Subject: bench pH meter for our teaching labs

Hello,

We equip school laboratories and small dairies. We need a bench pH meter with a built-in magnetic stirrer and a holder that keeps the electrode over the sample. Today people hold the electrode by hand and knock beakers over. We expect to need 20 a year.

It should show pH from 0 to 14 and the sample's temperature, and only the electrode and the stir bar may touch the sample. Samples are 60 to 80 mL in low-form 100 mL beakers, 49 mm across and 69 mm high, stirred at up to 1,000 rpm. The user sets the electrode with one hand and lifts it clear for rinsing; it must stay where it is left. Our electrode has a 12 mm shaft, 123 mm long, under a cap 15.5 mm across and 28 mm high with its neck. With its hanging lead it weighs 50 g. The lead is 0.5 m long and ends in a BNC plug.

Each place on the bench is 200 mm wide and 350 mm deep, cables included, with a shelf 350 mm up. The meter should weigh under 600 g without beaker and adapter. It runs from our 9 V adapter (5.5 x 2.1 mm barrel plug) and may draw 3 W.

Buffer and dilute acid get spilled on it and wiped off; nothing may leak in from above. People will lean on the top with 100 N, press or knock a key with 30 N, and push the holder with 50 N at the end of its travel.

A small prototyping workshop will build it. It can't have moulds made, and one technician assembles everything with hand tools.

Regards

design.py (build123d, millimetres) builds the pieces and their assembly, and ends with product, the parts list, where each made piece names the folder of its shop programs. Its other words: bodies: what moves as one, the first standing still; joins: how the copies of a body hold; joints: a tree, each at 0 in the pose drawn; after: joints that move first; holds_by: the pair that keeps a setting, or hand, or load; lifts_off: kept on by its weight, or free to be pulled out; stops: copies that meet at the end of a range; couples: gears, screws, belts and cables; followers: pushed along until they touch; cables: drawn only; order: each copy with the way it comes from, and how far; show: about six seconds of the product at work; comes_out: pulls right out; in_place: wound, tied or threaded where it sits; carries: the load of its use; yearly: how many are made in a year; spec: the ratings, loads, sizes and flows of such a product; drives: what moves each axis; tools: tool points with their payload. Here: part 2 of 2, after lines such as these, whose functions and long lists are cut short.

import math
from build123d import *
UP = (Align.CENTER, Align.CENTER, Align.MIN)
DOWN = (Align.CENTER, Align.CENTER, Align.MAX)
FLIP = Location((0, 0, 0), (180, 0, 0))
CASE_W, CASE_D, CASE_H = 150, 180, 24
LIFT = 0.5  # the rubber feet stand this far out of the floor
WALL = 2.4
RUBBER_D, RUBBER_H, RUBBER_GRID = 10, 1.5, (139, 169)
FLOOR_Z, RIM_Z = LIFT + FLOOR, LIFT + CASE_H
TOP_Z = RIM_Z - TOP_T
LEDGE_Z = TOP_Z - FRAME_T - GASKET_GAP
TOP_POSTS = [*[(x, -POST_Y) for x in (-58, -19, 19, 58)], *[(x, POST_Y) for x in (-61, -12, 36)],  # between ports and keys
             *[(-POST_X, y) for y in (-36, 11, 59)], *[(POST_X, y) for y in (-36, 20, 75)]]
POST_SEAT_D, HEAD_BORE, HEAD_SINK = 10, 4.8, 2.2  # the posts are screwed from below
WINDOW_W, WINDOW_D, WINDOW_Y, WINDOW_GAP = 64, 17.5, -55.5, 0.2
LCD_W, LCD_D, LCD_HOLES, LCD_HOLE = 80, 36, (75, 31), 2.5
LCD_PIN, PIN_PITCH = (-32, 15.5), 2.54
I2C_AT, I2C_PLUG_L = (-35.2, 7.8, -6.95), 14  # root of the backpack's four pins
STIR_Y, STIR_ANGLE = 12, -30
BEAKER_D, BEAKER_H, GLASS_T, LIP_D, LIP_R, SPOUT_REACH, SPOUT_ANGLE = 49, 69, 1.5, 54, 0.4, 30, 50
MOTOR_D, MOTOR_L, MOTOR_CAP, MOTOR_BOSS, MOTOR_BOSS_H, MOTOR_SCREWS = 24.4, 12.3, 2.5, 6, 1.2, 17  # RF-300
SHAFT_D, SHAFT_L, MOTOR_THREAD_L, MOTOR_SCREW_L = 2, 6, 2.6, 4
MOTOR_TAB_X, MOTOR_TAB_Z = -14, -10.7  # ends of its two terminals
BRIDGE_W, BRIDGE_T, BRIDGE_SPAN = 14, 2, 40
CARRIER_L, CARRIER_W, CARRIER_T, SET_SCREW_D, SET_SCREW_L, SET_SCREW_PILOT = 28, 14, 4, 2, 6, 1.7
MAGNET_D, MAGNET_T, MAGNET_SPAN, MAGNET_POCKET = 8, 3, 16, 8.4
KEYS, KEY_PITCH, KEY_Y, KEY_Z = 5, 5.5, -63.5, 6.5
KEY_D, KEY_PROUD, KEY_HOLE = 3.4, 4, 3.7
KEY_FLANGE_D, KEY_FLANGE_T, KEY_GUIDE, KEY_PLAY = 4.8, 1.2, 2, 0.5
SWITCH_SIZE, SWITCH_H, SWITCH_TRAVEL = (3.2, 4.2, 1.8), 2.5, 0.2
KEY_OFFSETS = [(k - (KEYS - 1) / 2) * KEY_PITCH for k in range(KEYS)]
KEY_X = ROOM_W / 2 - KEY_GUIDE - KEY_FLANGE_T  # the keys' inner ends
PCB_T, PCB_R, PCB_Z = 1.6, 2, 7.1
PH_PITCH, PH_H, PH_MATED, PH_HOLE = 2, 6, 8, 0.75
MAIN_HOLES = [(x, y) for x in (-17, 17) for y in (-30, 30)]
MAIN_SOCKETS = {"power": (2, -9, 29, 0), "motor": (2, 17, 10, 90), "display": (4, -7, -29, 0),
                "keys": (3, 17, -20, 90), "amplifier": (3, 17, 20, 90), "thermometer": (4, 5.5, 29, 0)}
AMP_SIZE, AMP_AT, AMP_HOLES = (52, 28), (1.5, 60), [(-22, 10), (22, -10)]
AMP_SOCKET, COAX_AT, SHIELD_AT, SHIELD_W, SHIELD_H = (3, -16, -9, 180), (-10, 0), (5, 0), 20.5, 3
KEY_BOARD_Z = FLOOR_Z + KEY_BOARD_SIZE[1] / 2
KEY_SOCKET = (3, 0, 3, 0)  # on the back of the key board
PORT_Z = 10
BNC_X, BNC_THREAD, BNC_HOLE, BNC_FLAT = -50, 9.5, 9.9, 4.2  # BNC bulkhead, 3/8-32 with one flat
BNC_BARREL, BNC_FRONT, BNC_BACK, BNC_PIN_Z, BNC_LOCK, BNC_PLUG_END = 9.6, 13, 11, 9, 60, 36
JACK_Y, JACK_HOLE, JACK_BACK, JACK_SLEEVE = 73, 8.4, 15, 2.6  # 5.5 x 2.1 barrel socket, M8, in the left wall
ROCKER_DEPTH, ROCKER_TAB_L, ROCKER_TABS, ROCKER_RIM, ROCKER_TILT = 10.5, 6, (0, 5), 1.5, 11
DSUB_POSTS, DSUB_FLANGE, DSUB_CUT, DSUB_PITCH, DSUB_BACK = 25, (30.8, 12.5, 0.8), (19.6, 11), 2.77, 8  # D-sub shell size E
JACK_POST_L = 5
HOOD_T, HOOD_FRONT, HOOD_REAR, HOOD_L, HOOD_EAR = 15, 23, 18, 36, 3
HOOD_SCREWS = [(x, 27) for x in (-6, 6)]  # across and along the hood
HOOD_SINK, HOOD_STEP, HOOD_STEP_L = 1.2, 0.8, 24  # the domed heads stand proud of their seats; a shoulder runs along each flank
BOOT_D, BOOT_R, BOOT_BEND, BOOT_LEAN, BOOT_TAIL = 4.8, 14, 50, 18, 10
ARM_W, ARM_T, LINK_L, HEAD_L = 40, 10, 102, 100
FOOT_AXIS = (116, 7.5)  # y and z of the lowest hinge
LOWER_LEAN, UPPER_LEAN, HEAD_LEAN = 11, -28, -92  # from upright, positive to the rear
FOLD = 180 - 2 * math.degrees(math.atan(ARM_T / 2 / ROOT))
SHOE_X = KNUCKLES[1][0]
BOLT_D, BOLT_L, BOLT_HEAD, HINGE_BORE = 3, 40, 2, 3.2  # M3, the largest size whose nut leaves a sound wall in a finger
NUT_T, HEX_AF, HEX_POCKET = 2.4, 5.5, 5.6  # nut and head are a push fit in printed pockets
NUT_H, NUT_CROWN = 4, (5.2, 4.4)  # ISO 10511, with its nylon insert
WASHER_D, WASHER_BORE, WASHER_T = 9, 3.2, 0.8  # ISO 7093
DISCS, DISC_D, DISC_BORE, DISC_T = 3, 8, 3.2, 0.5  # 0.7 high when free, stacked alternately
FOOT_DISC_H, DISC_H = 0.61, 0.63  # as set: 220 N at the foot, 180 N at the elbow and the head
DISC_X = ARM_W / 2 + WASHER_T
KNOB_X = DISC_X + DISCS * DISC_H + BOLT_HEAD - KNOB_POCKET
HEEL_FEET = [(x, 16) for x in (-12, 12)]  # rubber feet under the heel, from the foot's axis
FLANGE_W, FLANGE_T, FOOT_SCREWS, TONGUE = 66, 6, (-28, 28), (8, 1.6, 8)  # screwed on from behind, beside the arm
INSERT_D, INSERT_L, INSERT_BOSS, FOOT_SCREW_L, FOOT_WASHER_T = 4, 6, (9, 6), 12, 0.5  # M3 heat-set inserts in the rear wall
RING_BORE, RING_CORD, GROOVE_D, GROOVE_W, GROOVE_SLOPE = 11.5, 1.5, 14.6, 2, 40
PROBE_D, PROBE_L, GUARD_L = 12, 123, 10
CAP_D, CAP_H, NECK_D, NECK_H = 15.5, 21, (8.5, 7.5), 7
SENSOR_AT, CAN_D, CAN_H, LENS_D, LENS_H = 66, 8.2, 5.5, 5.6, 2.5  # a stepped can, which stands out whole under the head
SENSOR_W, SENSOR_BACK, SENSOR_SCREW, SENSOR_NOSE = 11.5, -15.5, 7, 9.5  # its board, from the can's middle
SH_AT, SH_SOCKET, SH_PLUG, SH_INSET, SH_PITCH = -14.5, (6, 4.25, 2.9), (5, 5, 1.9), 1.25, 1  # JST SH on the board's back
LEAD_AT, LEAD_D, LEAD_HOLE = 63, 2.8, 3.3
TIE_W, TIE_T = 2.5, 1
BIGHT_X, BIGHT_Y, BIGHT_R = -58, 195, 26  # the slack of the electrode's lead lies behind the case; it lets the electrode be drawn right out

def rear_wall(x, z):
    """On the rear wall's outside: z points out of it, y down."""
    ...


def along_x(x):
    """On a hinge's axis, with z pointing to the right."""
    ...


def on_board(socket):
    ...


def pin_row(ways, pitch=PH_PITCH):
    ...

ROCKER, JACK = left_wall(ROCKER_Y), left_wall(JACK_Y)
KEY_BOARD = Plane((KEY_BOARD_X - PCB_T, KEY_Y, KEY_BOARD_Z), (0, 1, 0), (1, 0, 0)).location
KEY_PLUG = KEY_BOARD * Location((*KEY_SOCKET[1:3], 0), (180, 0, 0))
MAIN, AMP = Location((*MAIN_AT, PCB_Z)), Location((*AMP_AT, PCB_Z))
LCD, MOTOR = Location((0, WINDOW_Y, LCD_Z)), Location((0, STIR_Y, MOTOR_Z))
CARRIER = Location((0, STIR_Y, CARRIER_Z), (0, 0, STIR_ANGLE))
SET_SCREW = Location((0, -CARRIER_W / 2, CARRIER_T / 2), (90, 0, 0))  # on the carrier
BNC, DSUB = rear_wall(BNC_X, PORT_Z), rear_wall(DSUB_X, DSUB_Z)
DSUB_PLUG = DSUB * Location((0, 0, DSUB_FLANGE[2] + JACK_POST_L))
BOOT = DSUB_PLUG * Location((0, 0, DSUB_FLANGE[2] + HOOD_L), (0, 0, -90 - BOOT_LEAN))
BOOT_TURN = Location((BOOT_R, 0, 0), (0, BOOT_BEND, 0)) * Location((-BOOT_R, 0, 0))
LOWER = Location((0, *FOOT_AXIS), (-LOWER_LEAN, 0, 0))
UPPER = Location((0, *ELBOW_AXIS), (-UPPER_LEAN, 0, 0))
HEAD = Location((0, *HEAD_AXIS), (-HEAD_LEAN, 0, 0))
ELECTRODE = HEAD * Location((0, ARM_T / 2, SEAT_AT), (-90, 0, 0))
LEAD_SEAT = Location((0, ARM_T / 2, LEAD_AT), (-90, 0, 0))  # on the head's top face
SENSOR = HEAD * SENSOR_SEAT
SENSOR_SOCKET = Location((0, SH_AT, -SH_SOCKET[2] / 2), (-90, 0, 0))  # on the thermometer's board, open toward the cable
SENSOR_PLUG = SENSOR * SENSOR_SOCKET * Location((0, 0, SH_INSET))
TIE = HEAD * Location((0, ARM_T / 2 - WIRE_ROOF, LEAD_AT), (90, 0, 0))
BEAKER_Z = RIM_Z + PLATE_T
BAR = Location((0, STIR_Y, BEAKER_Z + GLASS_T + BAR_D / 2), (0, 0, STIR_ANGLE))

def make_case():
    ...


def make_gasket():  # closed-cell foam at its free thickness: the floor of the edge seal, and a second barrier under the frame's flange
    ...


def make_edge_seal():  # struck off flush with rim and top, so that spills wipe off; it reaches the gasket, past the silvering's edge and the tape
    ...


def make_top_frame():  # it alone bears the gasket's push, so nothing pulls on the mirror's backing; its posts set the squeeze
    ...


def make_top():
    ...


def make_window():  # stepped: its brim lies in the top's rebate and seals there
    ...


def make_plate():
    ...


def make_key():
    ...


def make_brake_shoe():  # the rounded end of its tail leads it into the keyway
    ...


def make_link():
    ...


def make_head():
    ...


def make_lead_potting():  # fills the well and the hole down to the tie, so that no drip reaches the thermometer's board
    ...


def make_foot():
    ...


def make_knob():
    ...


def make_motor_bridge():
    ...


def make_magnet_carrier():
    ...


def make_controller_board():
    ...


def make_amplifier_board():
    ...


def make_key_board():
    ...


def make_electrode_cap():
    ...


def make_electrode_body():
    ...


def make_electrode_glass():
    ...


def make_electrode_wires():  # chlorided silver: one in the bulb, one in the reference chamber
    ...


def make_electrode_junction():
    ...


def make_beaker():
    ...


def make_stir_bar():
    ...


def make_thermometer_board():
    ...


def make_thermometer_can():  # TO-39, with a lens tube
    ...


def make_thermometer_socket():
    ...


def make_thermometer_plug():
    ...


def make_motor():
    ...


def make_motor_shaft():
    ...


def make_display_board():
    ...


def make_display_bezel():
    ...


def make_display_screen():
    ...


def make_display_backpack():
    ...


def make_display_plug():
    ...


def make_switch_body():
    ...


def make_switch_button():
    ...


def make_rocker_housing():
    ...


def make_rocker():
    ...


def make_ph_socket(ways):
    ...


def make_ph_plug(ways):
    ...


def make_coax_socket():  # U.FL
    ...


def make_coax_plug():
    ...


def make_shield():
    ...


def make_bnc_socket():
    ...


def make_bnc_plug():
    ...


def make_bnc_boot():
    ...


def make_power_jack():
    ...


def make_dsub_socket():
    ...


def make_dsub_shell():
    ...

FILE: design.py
def make_dsub_hood():
    flank = math.degrees(math.atan2(HOOD_L, (HOOD_FRONT - HOOD_REAR) / 2))
    with BuildPart() as hood:
        with BuildSketch(Plane.XZ) as plan:
            Trapezoid(HOOD_FRONT, HOOD_L, flank, align=(Align.CENTER, Align.MIN))
            fillet(plan.vertices().group_by(Axis.Y)[-1], 3)
        extrude(amount=HOOD_T / 2, both=True)
        fillet([e for f in hood.faces().filter_by(Axis.Y) for e in f.edges() if e.center().Z > 1], 1)
        with BuildSketch(Plane.XZ):  # shoulders
            Trapezoid(HOOD_FRONT + 2 * HOOD_STEP, HOOD_STEP_L, flank, align=(Align.CENTER, Align.MIN))
        extrude(amount=HOOD_T / 2 - HOOD_STEP, both=True)
        with GridLocations(DSUB_POSTS, 0, 2, 1):  # room for the lock screws
            Cylinder(3.1, HOOD_L, align=UP, mode=Mode.SUBTRACT)
        with BuildSketch():
            RectangleRounded(DSUB_FLANGE[0] + 2, HOOD_T, 1.5)
            with GridLocations(DSUB_POSTS, 0, 2, 1):
                Circle(1.6, mode=Mode.SUBTRACT)
        extrude(amount=HOOD_EAR)
        with Locations((0, -HOOD_T / 2, 12)):  # label recess
            Box(11, 1.2, 12, mode=Mode.SUBTRACT)
        with Locations([Location((x, -HOOD_T / 2, z), (-90, 0, 0)) for x, z in HOOD_SCREWS]):
            Cylinder(2.4, HOOD_SINK, align=UP, mode=Mode.SUBTRACT)
    return hood.part


def make_hood_screws():  # the heads of both screws as one piece
    with BuildPart() as screws:
        with Locations([Location((x, HOOD_SINK - HOOD_T / 2, z), (90, 0, 0)) for x, z in HOOD_SCREWS]):
            Cylinder(2.1, 1.8, align=UP)
            fillet(screws.edges().group_by(Axis.Y)[0], 1)
            with Locations((0, 0, 1.8)), PolarLocations(0, 2, 0, 180):
                Box(2.4, 0.6, 2, mode=Mode.SUBTRACT)
    return screws.part


def make_dsub_boot():
    with BuildPart() as boot:
        with BuildSketch():
            Circle(BOOT_D / 2)
        revolve(axis=Axis((BOOT_R, 0, 0), (0, 1, 0)), revolution_arc=BOOT_BEND)
        with Locations(BOOT_TURN):
            Cylinder(BOOT_D / 2, BOOT_TAIL, align=UP)
    return boot.part


# ---------------------------------------------------------------- standard parts


def make_pan_screw(d, length, head_d, head_h, point=0.4):
    with BuildPart() as screw:
        Cylinder(head_d / 2, head_h, align=UP)
        fillet(screw.edges().group_by(Axis.Z)[-1], head_h / 2)
        with Locations((0, 0, head_h)), PolarLocations(0, 2, 0, 180):
            Box(d, d / 4, head_h, mode=Mode.SUBTRACT)
        Cylinder(d / 2, length - point, align=DOWN)
        with Locations((0, 0, -length)):
            Cone(max(d / 2 - point, d / 10), d / 2, point, align=UP)
    return screw.part


def make_foot_screw():  # its washer is captive
    with BuildPart() as screw:
        with Locations((0, 0, FOOT_WASHER_T)):
            add(make_pan_screw(3, FOOT_SCREW_L, 5.6, 2.4))
        Cylinder(3.5, FOOT_WASHER_T, align=UP)
    return screw.part


def make_motor_screw():
    with BuildPart() as screw:
        Cone(1, 2.24, 1.24, align=DOWN)
        Cylinder(1, MOTOR_SCREW_L, align=DOWN)
        with BuildSketch():
            RegularPolygon(0.65, 6, major_radius=False)
        extrude(amount=-0.8, mode=Mode.SUBTRACT)
    return screw.part


def make_set_screw():
    with BuildPart() as screw:
        Cylinder(SET_SCREW_D / 2, SET_SCREW_L, align=DOWN)
        chamfer(screw.edges().group_by(Axis.Z)[0], 0.25)
        with BuildSketch():
            RegularPolygon(0.45, 6, major_radius=False)
        extrude(amount=-1.7, mode=Mode.SUBTRACT)
    return screw.part


def make_cable_tie():  # drawn tight round the thermometer's cable, which it stops under its hole
    with BuildPart() as tie:
        with BuildSketch():
            Circle(LEAD_D / 2 + TIE_T)
            with Locations((0, LEAD_D / 2 + 0.3)):
                Rectangle(4, 4, align=(Align.CENTER, Align.MIN))
            Circle(LEAD_D / 2, mode=Mode.SUBTRACT)
        extrude(amount=TIE_W)
    return tie.part


def make_hexagon(flats, high, bore=0):
    with BuildPart() as hexagon:
        Cylinder(flats / math.sqrt(3) + 0.01, high, align=UP)
        chamfer(hexagon.edges().filter_by(GeomType.CIRCLE), 0.07 * flats)
        with BuildSketch():
            RegularPolygon(flats / 2, 6, major_radius=False)
            if bore:
                Circle(bore / 2, mode=Mode.SUBTRACT)
        extrude(amount=high, mode=Mode.INTERSECT)
    return hexagon.part


def make_lock_nut():
    with BuildPart() as nut:
        add(make_hexagon(HEX_AF, NUT_T))
        with Locations((0, 0, NUT_T)):
            Cone(NUT_CROWN[0] / 2, NUT_CROWN[1] / 2, NUT_H - NUT_T, align=UP)
        Hole(BOLT_D / 2)
    return nut.part


def make_hinge_bolt():
    with BuildPart() as bolt:
        add(make_hexagon(HEX_AF, BOLT_HEAD))
        Cylinder(BOLT_D / 2, BOLT_L, align=DOWN)
        chamfer(bolt.edges().group_by(Axis.Z)[0], 0.35)
    return bolt.part


def make_disc_spring(high):  # pressed to that height; its outer edge stands on z = 0
    with BuildPart() as disc:
        with BuildSketch(Plane.XZ):
            Polygon((DISC_D / 2, 0), (DISC_D / 2, DISC_T), (DISC_BORE / 2, high), (DISC_BORE / 2, high - DISC_T), align=None)
        revolve(axis=Axis.Z)
    return disc.part


def make_jack_post():
    with BuildPart() as post:
        add(make_hexagon(4.8, JACK_POST_L), rotation=(0, 0, 30))
        Cylinder(1.5, 6.5, align=DOWN)
        with Locations((0, 0, 0.2)):
            Cylinder(1.5, JACK_POST_L, align=UP, mode=Mode.SUBTRACT)
    return post.part


def make_ring(bore, outside, high, align=UP):
    with BuildPart() as ring:
        Cylinder(outside / 2, high, align=align)
        Cylinder(bore / 2, high, align=align, mode=Mode.SUBTRACT)
    return ring.part


def make_o_ring():
    with BuildPart() as ring:
        Torus((RING_BORE + RING_CORD) / 2, RING_CORD / 2)
    return ring.part


def make_magnet():
    with BuildPart() as magnet:
        Cylinder(MAGNET_D / 2, MAGNET_T, align=UP)
        chamfer(magnet.edges().filter_by(GeomType.CIRCLE), 0.2)
    return magnet.part


def make_rubber_foot():
    with BuildPart() as foot:
        Cone(RUBBER_D / 2 - 0.8, RUBBER_D / 2, RUBBER_H, align=DOWN)
    return foot.part


def disc_stack(hinge, high):
    """Every other disc is turned over."""
    return [hinge * along_x(DISC_X + (k + k % 2) * high) * Location((0, 0, 0), (180 * (k % 2), 0, 0)) for k in range(DISCS)]


HINGES = [LOWER, UPPER, HEAD]
SWITCHES = [KEY_BOARD * Location((y, KEY_Z - KEY_BOARD_Z, PCB_T)) for y in KEY_OFFSETS]
PLUGS = {**{name: (socket[0], MAIN * on_board(socket)) for name, socket in MAIN_SOCKETS.items()},
         "amplifier board": (AMP_SOCKET[0], AMP * on_board(AMP_SOCKET)), "key board": (KEY_SOCKET[0], KEY_PLUG)}
COAX = AMP * Location((*COAX_AT, PCB_T))
I2C_PLUG = LCD * Location(I2C_AT, (0, -90, 0))

if __name__ == "__main__":
    link, knob, key, bolt, shoe = make_link(), make_knob(), make_key(), make_hinge_bolt(), make_brake_shoe()
    washer, nut, foot_insert = make_ring(WASHER_BORE, WASHER_D, WASHER_T), make_lock_nut(), make_ring(3, INSERT_D, INSERT_L, DOWN)
    foot_disc, disc = make_disc_spring(FOOT_DISC_H), make_disc_spring(DISC_H)
    tapping_screw = make_pan_screw(2.2, 6.5, 4.2, 1.8, 1.75)
    foot_screw, lock_screw = make_foot_screw(), make_pan_screw(3, 8, 5.6, 2.4)
    motor_screw, magnet, rubber_foot = make_motor_screw(), make_magnet(), make_rubber_foot()
    jack_post, post_nut = make_jack_post(), make_hexagon(5.5, 2.4, 3)
    switch, button = make_switch_body(), make_switch_button()
    socket = {ways: make_ph_socket(ways) for ways in (2, 3, 4)}
    plug = {ways: make_ph_plug(ways) for ways in (2, 3, 4)}
    inside = Location((0, 0, -WALL)) * FLIP
    posts = [Location((x, 0, 0)) for x in pin_row(2, DSUB_POSTS)]
    hood = DSUB_PLUG * Location((0, 0, DSUB_FLANGE[2]))
    assembly = Compound(children=[
        Location((0, 0, 0)) * make_case(),  # Case-1
        *[Location((x, y, RUBBER_H)) * rubber_foot for x in pin_row(2, RUBBER_GRID[0]) for y in pin_row(2, RUBBER_GRID[1])],  # Rubber foot
        Location((0, 0, LEDGE_Z)) * make_gasket(),  # Gasket-1
        Location((0, 0, TOP_Z)) * make_top(),  # Top-1
        Location((0, 0, TOP_Z)) * make_top_frame(),  # Top frame-1
        Location((0, 0, RIM_Z)) * make_edge_seal(),  # Edge seal-1
        Location((0, WINDOW_Y, TOP_Z)) * make_window(),  # Window-1
        Location((0, STIR_Y, RIM_Z)) * make_plate(),  # Plate-1
        Location((0, STIR_Y, BEAKER_Z), (0, 0, SPOUT_ANGLE - 90)) * make_beaker(),  # Beaker-1
        BAR * make_stir_bar(),  # Stir bar-1

        Location((0, *FOOT_AXIS)) * make_foot(),  # Foot-1
        *[Location((x, FOOT_AXIS[0] + y, RUBBER_H)) * rubber_foot for x, y in HEEL_FEET],  # Rubber foot
        *[rear_wall(x, PORT_Z) * foot_insert for x in FOOT_SCREWS],  # Foot insert
        *[rear_wall(x, PORT_Z) * Location((0, 0, FLANGE_T)) * foot_screw for x in FOOT_SCREWS],  # Foot screw
        LOWER * link,  # Link-1
        UPPER * link,  # Link-2
        HEAD * make_head(),  # Head-1
        *[hinge * along_x(SHOE_X) * FLIP * nut for hinge in HINGES],  # Hinge nut
        *[hinge * along_x(SHOE_X) * shoe for hinge in HINGES],  # Brake shoe
        *[hinge * along_x(ARM_W / 2) * washer for hinge in HINGES],  # Thrust washer
        *[place * foot_disc for place in disc_stack(LOWER, FOOT_DISC_H)],  # Foot spring
        *[place * disc for hinge in (UPPER, HEAD) for place in disc_stack(hinge, DISC_H)],  # Hinge spring
        *[hinge * along_x(DISC_X + DISCS * high) * bolt for hinge, high in zip(HINGES, (FOOT_DISC_H, DISC_H, DISC_H))],  # Hinge bolt
        *[hinge * along_x(KNOB_X) * knob for hinge in (UPPER, HEAD)],  # Knob

        ELECTRODE * Location((0, 0, -ARM_T / 2)) * make_o_ring(),  # Grip ring-1
        ELECTRODE * make_electrode_cap(),  # Electrode cap-1
        ELECTRODE * make_electrode_body(),  # Electrode body-1
        ELECTRODE * make_electrode_glass(),  # Electrode glass-1
        ELECTRODE * make_electrode_wires(),  # Electrode wires-1
        ELECTRODE * make_electrode_junction(),  # Electrode junction-1
        SENSOR * make_thermometer_board(),  # Thermometer board-1
        SENSOR * make_thermometer_can(),  # Thermometer can-1
        SENSOR * SENSOR_SOCKET * make_thermometer_socket(),  # Thermometer socket-1
        SENSOR_PLUG * make_thermometer_plug(),  # Thermometer plug-1
        TIE * make_cable_tie(),  # Cable tie-1
        HEAD * LEAD_SEAT * make_lead_potting(),  # Lead potting-1
        SENSOR * Location((0, SENSOR_SCREW, PCB_T)) * tapping_screw,  # Tapping screw-1

        MOTOR * make_motor(),  # Motor-1
        MOTOR * make_motor_shaft(),  # Motor shaft-1
        MOTOR * make_motor_bridge(),  # Motor bridge-1
        *[MOTOR * Location((0, y, BRIDGE_T)) * motor_screw for y in pin_row(2, MOTOR_SCREWS)],  # Motor screw
        *[MOTOR * Location((0, y, BRIDGE_T)) * tapping_screw for y in pin_row(2, BRIDGE_SPAN)],  # Tapping screw
        CARRIER * make_magnet_carrier(),  # Magnet carrier-1
        CARRIER * SET_SCREW * make_set_screw(),  # Set screw-1
        *[CARRIER * Location((x, 0, CARRIER_T - MAGNET_T)) * magnet for x in pin_row(2, MAGNET_SPAN)],  # Magnet

        MAIN * make_controller_board(),  # Controller board-1
        *[MAIN * Location((x, y, PCB_T)) * tapping_screw for x, y in MAIN_HOLES],  # Tapping screw
        AMP * make_amplifier_board(),  # Amplifier board-1
        *[AMP * Location((x, y, PCB_T)) * tapping_screw for x, y in AMP_HOLES],  # Tapping screw
        AMP * Location((*SHIELD_AT, PCB_T)) * make_shield(),  # Shield-1
        COAX * make_coax_socket(),  # Coax socket-1
        COAX * make_coax_plug(),  # Coax plug-1
        KEY_BOARD * make_key_board(),  # Key board-1
        *[place * switch for place in SWITCHES],  # Key switch
        *[place * button for place in SWITCHES],  # Switch button
        *[Location((KEY_X, KEY_Y + y, KEY_Z), (0, 90, 0)) * key for y in KEY_OFFSETS],  # Key
        *[place * socket[2] for ways, place in PLUGS.values() if ways == 2],  # Socket 2-way
        *[place * socket[3] for ways, place in PLUGS.values() if ways == 3],  # Socket 3-way
        *[place * socket[4] for ways, place in PLUGS.values() if ways == 4],  # Socket 4-way
        *[place * plug[2] for ways, place in PLUGS.values() if ways == 2],  # Plug 2-way
        *[place * plug[3] for ways, place in PLUGS.values() if ways == 3],  # Plug 3-way
        *[place * plug[4] for ways, place in PLUGS.values() if ways == 4],  # Plug 4-way
        LCD * make_display_board(),  # Display board-1
        LCD * make_display_bezel(),  # Display bezel-1
        LCD * make_display_screen(),  # Display screen-1
        LCD * make_display_backpack(),  # Display backpack-1
        I2C_PLUG * make_display_plug(),  # Display plug-1
        *[LCD * Location((x, y, 0)) * tapping_screw for x in pin_row(2, LCD_HOLES[0]) for y in pin_row(2, LCD_HOLES[1])],  # Tapping screw
        *[Location((x, y, LIFT + HEAD_SINK)) * FLIP * tapping_screw for x, y in TOP_POSTS],  # Tapping screw

        ROCKER * make_rocker_housing(),  # Power switch-1
        ROCKER * make_rocker(),  # Rocker-1
        JACK * make_power_jack(),  # Power jack-1
        JACK * inside * make_hexagon(10, 2, 8),  # Jack nut-1
        BNC * make_bnc_socket(),  # BNC socket-1
        BNC * inside * make_hexagon(11, 2.4, BNC_THREAD),  # BNC nut-1
        BNC * make_bnc_plug(),  # BNC plug-1
        BNC * make_bnc_boot(),  # BNC boot-1
        DSUB * make_dsub_socket(),  # D-sub socket-1
        *[DSUB * place * Location((0, 0, DSUB_FLANGE[2])) * jack_post for place in posts],  # Jack post
        *[DSUB * place * inside * post_nut for place in posts],  # Post nut
        DSUB_PLUG * make_dsub_shell(),  # D-sub shell-1
        hood * make_dsub_hood(),  # D-sub hood-1
        hood * make_hood_screws(),  # Hood screws-1
        BOOT * make_dsub_boot(),  # D-sub boot-1
        *[hood * place * Location((0, 0, HOOD_EAR)) * lock_screw for place in posts],  # Lock screw
    ])


# ---------------------------------------------------------------- product


def at(place, *point):
    return list((place * Location(point or (0, 0, 0))).position)


def way(place, *direction):
    return [b - a for a, b in zip(at(place), at(place, *direction))]


def copies(name, *numbers):
    return [f"{name}-{n}" for n in numbers]


def thread(male, d, pitch, z0, z1, y=0):
    return {"male": male, "d": d, "pitch": pitch, "from": [0, y, z0], "to": [0, y, z1]}


def made(folder, material, finish):
    return {"folder": folder, "material": material, "finish": finish}


def bought(name, material, finish, grams, **more):
    return {"bought": name, "material": material, "finish": finish, "grams": grams, **more}


def stainless(name):
    return {"bought": name, "material": "stainless steel 316", "finish": "stainless steel"}


WIRE_D, WIRE_BEND, CORE_D = 1, 3.3, 0.6
WIRE_Z = PCB_Z + PCB_T + PH_MATED + WIRE_BEND + 0.1  # the wires' level under the top


def wire(finish, *corners, d=WIRE_D, bend=WIRE_BEND, body="case"):
    """A wire inside the case or the head: straight from corner to corner, and bent round each."""
    corners = [Vector(*c) for c in corners]
    runs = [(b - a).normalized() for a, b in zip(corners, corners[1:])]
    through = [(corners[0], runs[0])]
    for corner, before, after in zip(corners[1:], runs, runs[1:]):
        back = bend * math.tan(math.radians(before.get_angle(after)) / 2)
        through += [(corner - before * back, before), (corner + after * back, after)]
    through.append((corners[-1], runs[-1]))
    kept = [through[0]] + [b for a, b in zip(through, through[1:]) if (b[0] - a[0]).length > 0.5]
    kept[-1] = through[-1]
    return {"d": d, "finish": f"{finish} plastic", "through": [[body, list(p), list(v)] for p, v in kept]}


def leaving(name, s):
    """Where the wire at s leaves a plug on a level board, and the corner above it."""
    x, y, z = at(PLUGS[name][1], s, 0, PH_MATED)
    return (x, y, z), (x, y, WIRE_Z)


def hanging(*points):
    """A cable outside the case: (body, point, direction)."""
    return {"d": LEAD_D, "finish": "black rubber", "through": [[body, list(point), list(direction)] for body, point, direction in points]}


def key_wire(finish, s):
    start, end = leaving("keys", s), at(KEY_PLUG, s, 0, PH_MATED)
    return wire(finish, *start, (48 + s, start[1][1], WIRE_Z), (48 + s, end[1], end[2]), end)


def display_wire(finish, s):
    start, end = leaving("display", s), at(I2C_PLUG, 0, s * PIN_PITCH / PH_PITCH, I2C_PLUG_L)
    return wire(finish, *start, (start[1][0], -34, WIRE_Z), (-59 + s, end[1], end[2]), end)


def motor_wire(finish, s):
    start, end = leaving("motor", s), at(MOTOR, MOTOR_TAB_X, s, MOTOR_TAB_Z)
    x = start[1][0] + 2 * WIRE_BEND
    return wire(finish, *start, (x, end[1], WIRE_Z), (x, end[1], end[2]), end)


def amplifier_wire(finish, s):
    """It slants away at 45 degrees, wide of the rotor's shroud."""
    start, end = leaving("amplifier", s), leaving("amplifier board", s)
    return wire(finish, *start, (end[1][0], start[1][1] + end[1][0] - start[1][0], WIRE_Z), *end[::-1])


def thermometer_wire(finish, s):
    start, end = at(DSUB, (s - 1) * DSUB_PITCH / PH_PITCH, -1.42, -DSUB_BACK), leaving("thermometer", s)
    return wire(finish, start, (start[0], 41 - s, start[2]), (end[1][0], 41 - s, WIRE_Z), *end[::-1])


def thermometer_core(finish, s):
    """From the plug to the end of the cable's jacket, under the tie."""
    corner = at(SENSOR, s, LEAD_AT - SENSOR_AT, -SH_SOCKET[2] / 2)
    return wire(finish, at(SENSOR_PLUG, s, 0, SH_PLUG[1]), corner, at(TIE, s * CORE_D / SH_PITCH, 0, TIE_W), d=CORE_D, bend=3.2 * CORE_D, body="head")


POWER_X = -54  # the supply's wires run along here
JACK_PLUS, JACK_MINUS = at(JACK, 0, 0, -JACK_BACK), at(JACK, 0, -JACK_SLEEVE, -JACK_BACK)
TAB_OUT, TAB_IN = (at(ROCKER, x, 0, -ROCKER_DEPTH - ROCKER_TAB_L) for x in ROCKER_TABS)
POWER_PLUS, POWER_MINUS = leaving("power", -1), leaving("power", 1)
BOOT_END = BOOT * BOOT_TURN * Location((0, 0, BOOT_TAIL))
BIGHT = [Location((BIGHT_X, BIGHT_Y, LEAD_D / 2), (0, 0, turn)) for turn in (0, 100, 200)]

ELECTRODE_NAME = "combination pH electrode 12 x 120, gel-filled, pH 0 to 14, with its coaxial lead of 0.5 m"
SENSOR_NAME = "infrared thermometer module, TO-39 can with lens, 5 degree field, I2C on a JST SH socket, 5 V 2 mA"
DISC_NAME = "disc spring to DIN 2093, 8 x 3.2 x 0.5, 0.7 high, 357 N"
MOTOR_NAME = "flat brushed DC motor RF-300, 6 V, 5000 rpm, 0.32 A stalled, shaft 2 x 6, side terminals"
DISPLAY_NAME = "blue character display 16 x 2 with I2C adapter, 80 x 36, 5 V 30 mA"
SWITCH_NAME = "tactile switch PTS810, 4.2 x 3.2 x 2.5, surface mount, 1.6 N"
ROCKER_NAME = "rectangular rocker switch 15 x 10.5, cut-out 13.5 x 8.5, 1-pole, 3 A"
BNC_PLUG_NAME = "BNC plug with boot, on the electrode's lead"
DSUB_NAME = "D-sub 9 plug with hood and boot"
SEALANT_NAME = "neutral-cure silicone sealant, safe on mirrors and electronics"
WHITE = "#f1eee2 plastic"
ELECTRODE_PARTS = ["Electrode cap-1", "Electrode body-1", "Electrode glass-1", "Electrode wires-1", "Electrode junction-1"]
DISPLAY_PARTS = ["Display board-1", "Display bezel-1", "Display screen-1", "Display backpack-1"]
SENSOR_PARTS = ["Thermometer board-1", "Thermometer can-1", "Thermometer socket-1"]
DSUB_PARTS = ["D-sub shell-1", "D-sub hood-1", "Hood screws-1", "D-sub boot-1"]
KEY_NUMBERS = range(1, KEYS + 1)
ARM = [("foot", "case", "lower link", "Foot-1", "Link-1"), ("elbow", "lower link", "upper link", "Link-1", "Link-2"), ("head", "upper link", "head", "Link-2", "Head-1")]
SOCKETS_ON = {"Controller board-1": ["2-way-1", "2-way-2", "3-way-1", "3-way-2", "4-way-1", "4-way-2"], "Amplifier board-1": ["3-way-3"], "Key board-1": ["3-way-4"]}
X, Y, Z, LEFT, FRONT, BELOW = [1, 0, 0], [0, 1, 0], [0, 0, 1], [-1, 0, 0], [0, -1, 0], [0, 0, -1]


def put(names, side, travel=30, **more):
    return {"put": [names] if isinstance(names, str) else names, "from": side, "travel": travel, **more}


def springs(n):
    return copies("Foot spring", *range(1, DISCS + 1)) if n == 1 else copies("Hinge spring", *range(DISCS * (n - 2) + 1, DISCS * (n - 1) + 1))


def knobs(n):
    """The foot's bolt has none: it is set once, with a 5.5 mm spanner from above."""
    return copies("Knob", n - 1) if n > 1 else []


def hinge_steps(n, link, *fitted):
    hinge, outer = HINGES[n - 1], ARM[n - 1][2]
    return [{"group": outer, "steps": [{"put": [link]}, {"put": [f"Hinge nut-{n}"], "path": [[-6, 0, 0], way(hinge, 0, 0, -20)]},
                                       put(f"Brake shoe-{n}", way(hinge, 0, 0, -1)), *fitted]},
            put(f"@{outer}", way(hinge, 0, 0, 1)),
            {"group": f"bolt {n}", "steps": [{"put": [f"Hinge bolt-{n}"]}, *[put(part, LEFT, 45) for part in [*springs(n)[::-1], f"Thrust washer-{n}"]]]},
            put(f"@bolt {n}", X, 45), *[put(knob, X, 15) for knob in knobs(n)]]


product = {
    "name": "PHmetro bench pH meter with stirrer and electrode arm",
    "yearly": 20,
    "pieces": {
        "Case": made("case", "PETG", WHITE),
        "Gasket": made("gasket", "foam", "grey foam"),
        "Top": made("top", "acrylic", "chrome"),  # not plated: mirror acrylic, silvered on its back as sold
        "Top frame": made("top_frame", "PETG", WHITE),
        "Edge seal": bought(f"{SEALANT_NAME}, grey, 2 mL", "silicone", "dark grey rubber", 2.2),
        "Window": made("window", "acrylic", "clear smoked #0a0e18"),  # smoked acrylic
        "Plate": made("plate", "PETG", "#10359a plastic"),
        "Key": made("key", "acetal (POM)", WHITE),
        "Foot": made("foot", "PETG", WHITE),
        "Link": made("link", "PETG", WHITE),
        "Head": made("head", "PETG", WHITE),
        "Knob": made("knob", "PETG", WHITE),
        "Brake shoe": made("brake_shoe", "stainless steel 304", "stainless steel"),
        "Motor bridge": made("motor_bridge", "PETG", WHITE),
        "Magnet carrier": made("magnet_carrier", "PETG", "#10359a plastic"),
        "Controller board": made("controller_board", "FR4", "green"),
        "Amplifier board": made("amplifier_board", "FR4", "green"),
        "Key board": made("key_board", "FR4", "green"),
        "Electrode cap": bought(ELECTRODE_NAME, "ABS", "#1a7fd6 plastic", 4),
        "Electrode body": bought(ELECTRODE_NAME, "polyetherimide", "clear amber #df8646", 14),
        "Electrode glass": bought(ELECTRODE_NAME, "glass", "clear", 3.5),
        "Electrode wires": bought(ELECTRODE_NAME, "silver", "silver", 1.2),
        "Electrode junction": bought(ELECTRODE_NAME, "ceramic", "white", 0.02),
        "Beaker": bought("low-form beaker 100 mL", "glass", "clear", 40, prop=True),
        "Stir bar": bought("magnetic stir bar 20 x 8, PTFE over an AlNiCo core", "PTFE", "white plastic", 3),
        "Thermometer board": bought(SENSOR_NAME, "glass-filled epoxy board", "#2a2024 plastic", 0.8),
        "Thermometer can": bought(SENSOR_NAME, "steel", "nickel", 1.3),
        "Thermometer socket": bought(SENSOR_NAME, "PA6", "white plastic", 0.08),
        "Thermometer plug": bought("JST SH crimp plug, 4-way, 1 A", "PA6", "white plastic", 0.05),
        "Motor": bought(MOTOR_NAME, "steel", "zinc steel", 21.6, threads=[thread(False, 2, 0.4, 0, -MOTOR_THREAD_L, y) for y in pin_row(2, MOTOR_SCREWS)]),
        "Motor shaft": bought(MOTOR_NAME, "steel", "steel", 0.4),
        "Magnet": {"bought": "MAGNET 8x3"},
        "Display board": bought(DISPLAY_NAME, "glass-filled epoxy board", "green", 8.8),
        "Display bezel": bought(DISPLAY_NAME, "mild steel", "black", 8),
        "Display screen": bought(DISPLAY_NAME, "glass and acrylic light guide", "#14245a, lit", 15.2),
        "Display backpack": bought(DISPLAY_NAME, "epoxy board with parts", "black", 6),
        "Display plug": bought("crimp plug, 4-way, 2.54 mm pitch", "PA6", "black plastic", 0.6),
        "Key switch": bought(SWITCH_NAME, "PA6", "black plastic", 0.06),
        "Switch button": bought(SWITCH_NAME, "acetal (POM)", "grey plastic", 0.01),
        "Power switch": bought(ROCKER_NAME, "PA6", "black plastic", 1.4),
        "Rocker": bought(ROCKER_NAME, "PA6", "black plastic", 0.5),
        "Power jack": bought("DC barrel socket, panel 5.5 x 2.1, M8, 24 V 1 A", "brass", "nickel", 2.5, threads=[thread(True, 8, 0.75, 0, -8)]),
        "Jack nut": bought("thin panel nut M8x0.75, hexagon 10, 2 thick, brass", "brass", "nickel", 0.6, threads=[thread(False, 8, 0.75, 0, 2)]),
        "BNC socket": bought("BNC bulkhead socket with U.FL pigtail", "brass", "nickel", 8, threads=[thread(True, BNC_THREAD, 0.8, 0, -8)]),
        "BNC nut": bought("thin panel nut 3/8-32, hexagon 11, 2.4 thick, brass", "brass", "nickel", 0.7, threads=[thread(False, BNC_THREAD, 0.8, 0, 2.4)]),
        "BNC plug": bought(BNC_PLUG_NAME, "brass", "nickel", 9),
        "BNC boot": bought(BNC_PLUG_NAME, "PVC", "black plastic", 0.5),
        "Coax socket": bought("U.FL socket, surface mount", "brass", "gold", 0.02),
        "Coax plug": bought("U.FL plug, on the pigtail", "brass", "gold", 0.05),
        "Shield": bought("shielding can 20 x 20 x 3, tinned brass", "brass", "tin", 1.1),
        "D-sub socket": bought("D-sub 9 socket with solder cups", "steel", "nickel", 5),
        "Jack post": bought("D-sub jack post M3 x 5", "brass", "nickel", 0.9, threads=[thread(True, 3, 0.5, 0, -6.5), thread(False, 3, 0.5, JACK_POST_L, 0.2)]),
        "Post nut": {"bought": "ISO4032 M3"},

        "D-sub shell": bought(DSUB_NAME, "steel", "nickel", 4),
        "D-sub hood": bought(DSUB_NAME, "ABS", "#8b8d99 plastic", 6),
        "Hood screws": bought(DSUB_NAME, "steel", "nickel", 0.3),
        "D-sub boot": bought(DSUB_NAME, "PVC", "black plastic", 0.4),
        "Lock screw": {"bought": "ISO7045 M3x8"},
        **{f"Socket {n}-way": bought(f"JST PH board socket, {n}-way, 2 A", "PA6", "white plastic", 0.06 * n) for n in (2, 3, 4)},
        **{f"Plug {n}-way": bought(f"JST PH crimp plug, {n}-way, 2 A", "PA6", "white plastic", 0.06 * n) for n in (2, 3, 4)},
        "Hinge bolt": stainless("ISO4017 M3x40"),  # A4-70
        "Hinge nut": stainless("ISO10511 M3"),  # waxed, so that it doesn't gall on its bolt
        "Thrust washer": bought("large washer ISO7093 M3, 9 x 0.8", "stainless steel 316", "stainless steel", 0.35),
        **{name: bought(DISC_NAME, "spring steel 51CrV4", "phosphated, dark grey", 0.17, flexible=True) for name in ("Foot spring", "Hinge spring")},
        "Foot insert": {"bought": "INSERT M3x6"},
        "Foot screw": bought("pan head screw with captive washer, ISO 10644, M3 x 12", "steel", "zinc steel", 1.1, threads=[thread(True, 3, 0.5, 0, FOOT_WASHER_T - FOOT_SCREW_L)]),
        "Motor screw": stainless("ISO10642 M2x4"),  # non-magnetic, because the magnets pass just above the heads
        "Set screw": bought("socket set screw, 2 x 6, flat point", "stainless steel 316", "stainless steel", 0.12, threads=[thread(True, SET_SCREW_D, -0.4, 0, -SET_SCREW_L)]),
        "Tapping screw": stainless("TAPPING 2.2x6.5"),
        "Cable tie": bought("nylon tie, 2.5 wide, cut short", "PA6", "black plastic", 0.1),
        "Lead potting": bought(f"{SEALANT_NAME}, white, one drop", "silicone", "white rubber", 0.03),
        "Grip ring": {"bought": "ORING 11.5x1.5", "material": "rubber EPDM"},
        "Rubber foot": {"bought": "FOOT 10x1.5"},
    },
    "bodies": {
        "case": ["Case-1"],
        # Shoe, nut and bolt all turn with the outer link. Within the tail's play the springs drag the bolt with 0.06 N m at most; the nut's insert
        # (0.08 N m when worn) and its thread (0.03) hold it against that. A bolt turns in its nut only while the friction is set
        **{moves: [outer, f"Hinge bolt-{n}", f"Hinge nut-{n}", f"Brake shoe-{n}", f"Thrust washer-{n}", *springs(n), *knobs(n),
                   *(["Grip ring-1", *SENSOR_PARTS, "Thermometer plug-1", "Cable tie-1", "Lead potting-1", "Tapping screw-1"] if outer == "Head-1" else [])]
           for n, (_, _, moves, _, outer) in enumerate(ARM, 1)},
        "electrode": ELECTRODE_PARTS,
        "rotor": ["Motor shaft-1", "Magnet carrier-1", "Set screw-1", "Magnet-1", "Magnet-2"],
        "bar": ["Stir bar-1"],
        "rocker": ["Rocker-1"],
        **{f"key {n}": [f"Key-{n}"] for n in KEY_NUMBERS},
        **{f"button {n}": [f"Switch button-{n}"] for n in KEY_NUMBERS},
    },
    "joins": [
        *[[piece, "Case-1", "glue"] for piece in ["Gasket-1", *copies("Rubber foot", 1, 2, 3, 4)]],  # self-adhesive on one face
        *[[piece, "Foot-1", "glue"] for piece in copies("Rubber foot", 5, 6)],
        *[[piece, "Top-1", "glue"] for piece in ["Window-1", "Plate-1"]],  # the plate is bedded in silicone, which shuts the holes of its pegs
        *[["Edge seal-1", piece, "glue"] for piece in ["Case-1", "Top-1", "Top frame-1"]],  # for service it is slit along the rim, and run anew
        ["Lead potting-1", "Head-1", "glue"],
        ["Top-1", "Top frame-1", "glue"],  # solvent-free mirror tape all round the flange, laid after the frame is screwed down
        *[[f"Knob-{n}", f"Hinge bolt-{n + 1}", "glue"] for n in (1, 2)],  # the hexagon turns the bolt; the glue only keeps the knob on
        *[[magnet, "Magnet carrier-1", "glue"] for magnet in copies("Magnet", 1, 2)],  # one with north up, one with south up
        ["Beaker-1", "Plate-1", "rests"], ["Power switch-1", "Case-1", "snap"],
        *[[f"Socket {kind}", board, "solder"] for board, kinds in SOCKETS_ON.items() for kind in kinds],
        *[[f"Key switch-{n}", "Key board-1", "solder"] for n in KEY_NUMBERS],
        ["Shield-1", "Amplifier board-1", "solder"], ["Coax socket-1", "Amplifier board-1", "solder"],
        *[[part, SENSOR_PARTS[0], "solder"] for part in SENSOR_PARTS[1:]],
        # The inserts are knurled and melted in, not pressed cold
        *[[insert, "Case-1", "press"] for insert in copies("Foot insert", 1, 2)],
        # Plugs hold by their sprung contacts and detents, the BNC plug by its bayonet too; all come off by hand
        *[[f"Plug {kind}", f"Socket {kind}", "press"] for kinds in SOCKETS_ON.values() for kind in kinds],
        ["Coax plug-1", "Coax socket-1", "press"], ["Display plug-1", "Display backpack-1", "press"], ["BNC plug-1", "BNC socket-1", "press"],
        ["Thermometer plug-1", "Thermometer socket-1", "press"],
    ],
    "joints": [
        # A hinge has two friction faces, each under 4.5 MPa: the shoe's (0.25 at a radius of 3.35) and the finger's (0.3 at 3.5). The foot holds 0.42 N m,
        # and weight and payload ask 0.19 of it over the case and 0.31 stretched out behind. Elbow and head hold 0.33, and are asked 0.16 and 0.06.
        # The meter tips at 0.5 N m, or 0.7 with a full beaker, so the hinges give first.
        # "after" only swings the electrode clear of the beaker and the bench: no hinge locks another
        {"name": "foot", "type": "hinge", "on": "case", "moves": "lower link", "at": at(LOWER), "axis": X,
         "range": [LOWER_LEAN - 90, LOWER_LEAN - 90 + FOLD], "after": {"elbow": -30}, "holds_by": ["Brake shoe-1", "Foot-1"]},
        {"name": "elbow", "type": "hinge", "on": "lower link", "moves": "upper link", "at": at(UPPER), "axis": X,
         "range": [UPPER_LEAN - LOWER_LEAN - FOLD, UPPER_LEAN - LOWER_LEAN + FOLD], "after": {"head": -86, "foot": 9}, "holds_by": ["Brake shoe-2", "Link-1"]},
        {"name": "head", "type": "hinge", "on": "upper link", "moves": "head", "at": at(HEAD), "axis": X,
         "range": [HEAD_LEAN - UPPER_LEAN - FOLD, HEAD_LEAN - UPPER_LEAN + FOLD], "after": {"elbow": -30}, "holds_by": ["Brake shoe-3", "Link-2"]},
        {"name": "electrode", "type": "slide", "on": "head", "moves": "electrode", "at": at(ELECTRODE), "axis": way(ELECTRODE, 0, 0, 1),
         "range": [0, PROBE_L - ARM_T], "comes_out": True, "holds_by": ["Grip ring-1", "Electrode body-1"]},
        {"name": "stirrer", "type": "hinge", "on": "case", "moves": "rotor", "at": at(MOTOR), "axis": Z},
        # The bar has no pivot: it lies loose in the beaker, and the magnets' field centres it
        {"name": "bar", "type": "hinge", "on": "case", "moves": "bar", "at": at(BAR), "axis": Z, "lifts_off": True},
        {"name": "power", "type": "hinge", "on": "case", "moves": "rocker", "at": at(ROCKER, 0, 0, ROCKER_RIM / 2), "axis": way(ROCKER, 0, 1, 0), "range": [0, 2 * ROCKER_TILT]},
        *[{"name": f"key {n}", "type": "slide", "on": "case", "moves": f"key {n}", "at": [KEY_X, KEY_Y + y, KEY_Z], "axis": LEFT,
           "range": [0, KEY_PLAY + SWITCH_TRAVEL]} for n, y in zip(KEY_NUMBERS, KEY_OFFSETS)],
        *[{"name": f"button {n}", "type": "slide", "on": "case", "moves": f"button {n}", "at": at(place, 0, 0, SWITCH_H), "axis": LEFT,
           "range": [0, SWITCH_TRAVEL]} for n, place in zip(KEY_NUMBERS, SWITCHES)],
    ],
    "stops": [
        {"joint": "foot", "at": LOWER_LEAN - 90, "between": ["Link-1", "Foot-1"]},
        {"joint": "foot", "at": LOWER_LEAN - 90 + FOLD, "between": ["Link-1", "Foot-1"]},
        *[{"joint": "elbow", "at": UPPER_LEAN - LOWER_LEAN + fold, "between": ["Link-2", "Link-1"]} for fold in (-FOLD, FOLD)],
        *[{"joint": "head", "at": HEAD_LEAN - UPPER_LEAN + fold, "between": ["Head-1", "Link-2"]} for fold in (-FOLD, FOLD)],
        {"joint": "electrode", "at": 0, "between": ["Electrode cap-1", "Head-1"]},
    ],
    # No teeth: the magnets drag the bar round through the top, the plate and the glass, with up to 0.75 mN m against 0.2 of drag
    "couples": [{"follows": "bar", "drive": "stirrer", "ratio": 1, "between": ["Stir bar-1", "Magnet-1"]}],
    "followers": [{"joint": f"button {n}", "between": [f"Switch button-{n}", f"Key-{n}"], "toward": -1} for n in KEY_NUMBERS],
    # The motor gives 0.6 mN m at its best and 2.6 stalled on a mean of 5 V; it turns the magnets directly, at up to 1,000 rpm.
    "drives": [{"joint": "stirrer", "by": ["Motor-1", "Motor shaft-1"], "rated": 0.0006, "peak": 0.0026, "speed": 6000, "brake": False}],
    "tools": [{"on": "Head-1", "at": at(ELECTRODE), "payload_kg": 0.05}],
    # Rails
    #   9 V, 1 A: isolated adapter, power jack, rocker switch (the stop: it cuts every load), controller J1, 0.5 A fuse, diode.
    #      0.12 A in use, 0.3 A with the motor stalled. Wires of 0.14 mm2 and PH plugs bear 2 A.
    #   5 V, 0.5 A: 78M05 on the controller, 50 mA in use; the motor is kept off this rail.
    #   2.5 V, under 1 mA: the reference electrode's level, buffered on the amplifier board.
    # Loads and inputs
    #   Stirrer motor: 9 V, pulsed by MOSFET Q1 to a mean of 5 V at most, two wires from J2; ADC2 reads its back voltage. It has no brake or encoder.
    #   Display: 5 V, 30 mA, I2C, four wires from J3.
    #   Keys: resistor ladder into ADC1, three wires from J4.
    #   Electrode: coaxial lead, BNC, pigtail, amplifier (a diode and a capacitor take sparks off the BNC's shell); then into ADC0, three wires from J5.
    #   Thermometer: 5 V, 2 mA, I2C, four wires from J6 to the D-sub socket, then a four-core cable to a JST SH plug in the head.
    "cables": [
        hanging(("electrode", at(ELECTRODE, 0, 0, CAP_H + NECK_H), way(ELECTRODE, 0, 0, 1)), ("electrode", (-5, 14, 239), (-0.35, 1, 0)),
                ("head", (-17, 45, 226), (-0.35, 0.8, -0.75)), ("head", (-27, 70, 192), (-0.15, 0.5, -1)), ("upper link", (-30, 88, 150), (-0.03, 0.35, -1)),
                ("lower link", (-28, 106, 100), (0.07, 0.5, -1)), ("lower link", (-26, 124, 68), (0, 0.7, -1)), ("case", (-30, 150, 24), (-0.1, 0.7, -1)),
                *[("case", at(place, BIGHT_R, 0, 0), way(place, 0, 1, 0)) for place in BIGHT], ("case", at(BNC, 0, 0, BNC_PLUG_END), FRONT)),
        hanging(("head", at(TIE, 0, 0, TIE_W), way(HEAD, 0, 1, 0)), ("head", at(HEAD, 0, ARM_T / 2 + 2, LEAD_AT), way(HEAD, 0, 1, 0)),
                ("head", (-11, 36, 219), (-0.75, 0.66, 0)), ("head", (-23, 52, 200), (-0.05, 0.5, -1)), ("upper link", (-23, 76, 170), (0, 0.75, -1)),
                ("upper link", (-25, 112, 127), (0, 0.9, -1)), ("lower link", (-24, 135, 102), (0.25, 0.75, -1)), ("lower link", (-6, 152, 72), (0.8, 0.3, -0.8)),
                ("case", (23, 160, 42), (1, 0, -0.8)), ("case", at(BOOT_END), way(BOOT_END, 0, 0, -1))),
        wire("grey", at(BNC, 0, 0, -BNC_BACK), (BNC_X, *at(COAX, 0, 0, 1.8)[1:]), at(COAX, -3.5, 0, 1.8), d=1.13, bend=6),
        wire("red", JACK_PLUS, (POWER_X, *JACK_PLUS[1:]), (POWER_X, *TAB_IN[1:]), TAB_IN),
        wire("red", TAB_OUT, (POWER_X, *TAB_OUT[1:]), (POWER_PLUS[1][0], 39, WIRE_Z), *POWER_PLUS[::-1]),
        wire("black", JACK_MINUS, (POWER_X, *JACK_MINUS[1:]), (POWER_MINUS[1][0], 56, WIRE_Z), *POWER_MINUS[::-1]),
        *map(motor_wire, ("red", "black"), pin_row(2)),
        *map(display_wire, ("black", "red", "green", "yellow"), pin_row(4)),
        *map(key_wire, ("red", "white", "black"), pin_row(3)),
        *map(amplifier_wire, ("red", "white", "black"), pin_row(3)),
        *map(thermometer_wire, ("red", "black", "yellow", "green"), pin_row(4)),
        *map(thermometer_core, ("black", "red", "green", "yellow"), pin_row(4, SH_PITCH)),
    ],
    "order": [
        {"put": ["Case-1"]},
        put(copies("Rubber foot", 1, 2, 3, 4), BELOW, 10),
        {"put": copies("Key", *KEY_NUMBERS), "path": [[-12, 0, 0], [0, 0, 30]]},
        {"group": "key board", "steps": [{"put": ["Key board-1"]}, *[put([f"Key switch-{n}", f"Switch button-{n}"], X, 10) for n in KEY_NUMBERS], put("Socket 3-way-4", LEFT, 10)]},
        put("@key board", Z),
        put(copies("Foot insert", 1, 2), Y, 10),
        {"group": "foot", "steps": [{"put": ["Foot-1"]}, put(copies("Rubber foot", 5, 6), BELOW, 10)]},
        put("@foot", Y), put(copies("Foot screw", 1, 2), Y, 16),
        put("BNC socket-1", Y), put("BNC nut-1", FRONT, 12), put("Power jack-1", LEFT), put("Jack nut-1", X, 16),
        put("D-sub socket-1", Y), put(copies("Jack post", 1, 2), Y, 12), put(copies("Post nut", 1, 2), FRONT, 10),
        put(["Power switch-1", "Rocker-1"], LEFT),
        {"group": "carrier", "steps": [{"put": ["Magnet carrier-1"]}, put(copies("Magnet", 1, 2), Z, 10)]},
        {"group": "stirrer", "steps": [{"put": ["Motor-1", "Motor shaft-1"]}, put("Motor bridge-1", Z, 12), put(copies("Motor screw", 1, 2), Z, 12), put("@carrier", Z, 12),
                                       put("Set screw-1", way(CARRIER * SET_SCREW, 0, 0, 1), 25)]},
        put("@stirrer", Z), put(copies("Tapping screw", 2, 3), Z),
        {"group": "controller", "steps": [{"put": ["Controller board-1"]}, put([f"Socket {kind}" for kind in SOCKETS_ON["Controller board-1"]], Z, 10)]},
        put("@controller", Z), put(copies("Tapping screw", 4, 5, 6, 7), Z),
        {"group": "amplifier", "steps": [{"put": ["Amplifier board-1"]}, put(["Socket 3-way-3", "Coax socket-1", "Shield-1"], Z, 10)]},
        put("@amplifier", Z), put(copies("Tapping screw", 8, 9), Z),
        put(DISPLAY_PARTS, Z), put(copies("Tapping screw", 10, 11, 12, 13), Z),
        put("Display plug-1", LEFT, 8), put("Plug 3-way-4", LEFT, 8),
        put([f"Plug {kind}" for kind in SOCKETS_ON["Controller board-1"] + SOCKETS_ON["Amplifier board-1"]] + ["Coax plug-1"], Z),
        put("Gasket-1", Z), put("Top frame-1", Z), put(copies("Tapping screw", *range(14, 14 + len(TOP_POSTS))), BELOW, 12),
        {"group": "top", "steps": [{"put": ["Top-1"]}, put("Window-1", Z, 10), put("Plate-1", Z, 10)]},
        put("@top", Z), {"put": ["Edge seal-1"], "in_place": "poured"},
        *hinge_steps(1, "Link-1"), *hinge_steps(2, "Link-2"),
        {"group": "thermometer", "steps": [{"put": SENSOR_PARTS}, put("Thermometer plug-1", way(SENSOR_PLUG, 0, 0, 1), 8)]},
        *hinge_steps(3, "Head-1", put("Grip ring-1", way(HEAD, 0, 1, 0), 12), put("Cable tie-1", way(HEAD, 0, -1, 0), 12),
                     put("@thermometer", way(SENSOR, 0, 0, 1), 12), put("Tapping screw-1", way(SENSOR, 0, 0, 1), 12),
                     {"put": ["Lead potting-1"], "in_place": "poured"}),
        put("Beaker-1", Z, 40), put("Stir bar-1", Z, 80), put(ELECTRODE_PARTS, way(ELECTRODE, 0, 0, 1), 130),
        put(["BNC plug-1", "BNC boot-1"], Y, 20, turn={"at": at(BNC), "axis": Y, "angle": -BNC_LOCK}),
        put(DSUB_PARTS, Y, 20), put(copies("Lock screw", 1, 2), Y, 45),
    ],
    "show": [
        {"move": {"power": 2 * ROCKER_TILT}, "light": True, "seconds": 0.3},
        {"move": {"elbow": -26, "head": 8}, "seconds": 1},  # out of the sample, for rinsing
        {"move": {"electrode": 25}, "seconds": 0.4},  # set higher in its grip ring
        {"move": {"elbow": 0, "head": 0, "electrode": 0}, "seconds": 1},
        {"move": {"foot": -20, "elbow": 37, "head": -20}, "seconds": 1.1},  # deep into it, with the head level
        {"move": {"key 3": KEY_PLAY + SWITCH_TRAVEL}, "seconds": 0.15},
        {"move": {"key 3": 0}, "seconds": 0.15},
        {"move": {"stirrer": 1440}, "seconds": 1.5, "steady": True},
        {"move": {"foot": 0, "elbow": 0, "head": 0}, "seconds": 1},
    ],
    "carries": [{"on": ["Plate-1"], "newtons": 1.5}, {"on": ["Head-1"], "newtons": 0.5}],
    "spec": {"grams": 490, "volts": 9, "watts": 3, "size": [None, None, 228],
             # A hand on each link at its stop and leaning on the top or the window, a thumb on a key, and knocks on a key and on the head
             "loads": [*[{"joint": name, "newtons": 50} for name, *_ in ARM], *[{"on": piece, "newtons": 100, "way": BELOW} for piece in ("Top-1", "Window-1")],
                       {"joint": "key 3", "newtons": 30}, {"on": "Key-3", "newtons": 30, "way": BELOW, "at": [CASE_W / 2 + KEY_PROUD, KEY_Y, KEY_Z]},
                       {"on": "Head-1", "newtons": 20, "way": X, "at": at(HEAD, 0, 0, HEAD_L)}]},
}
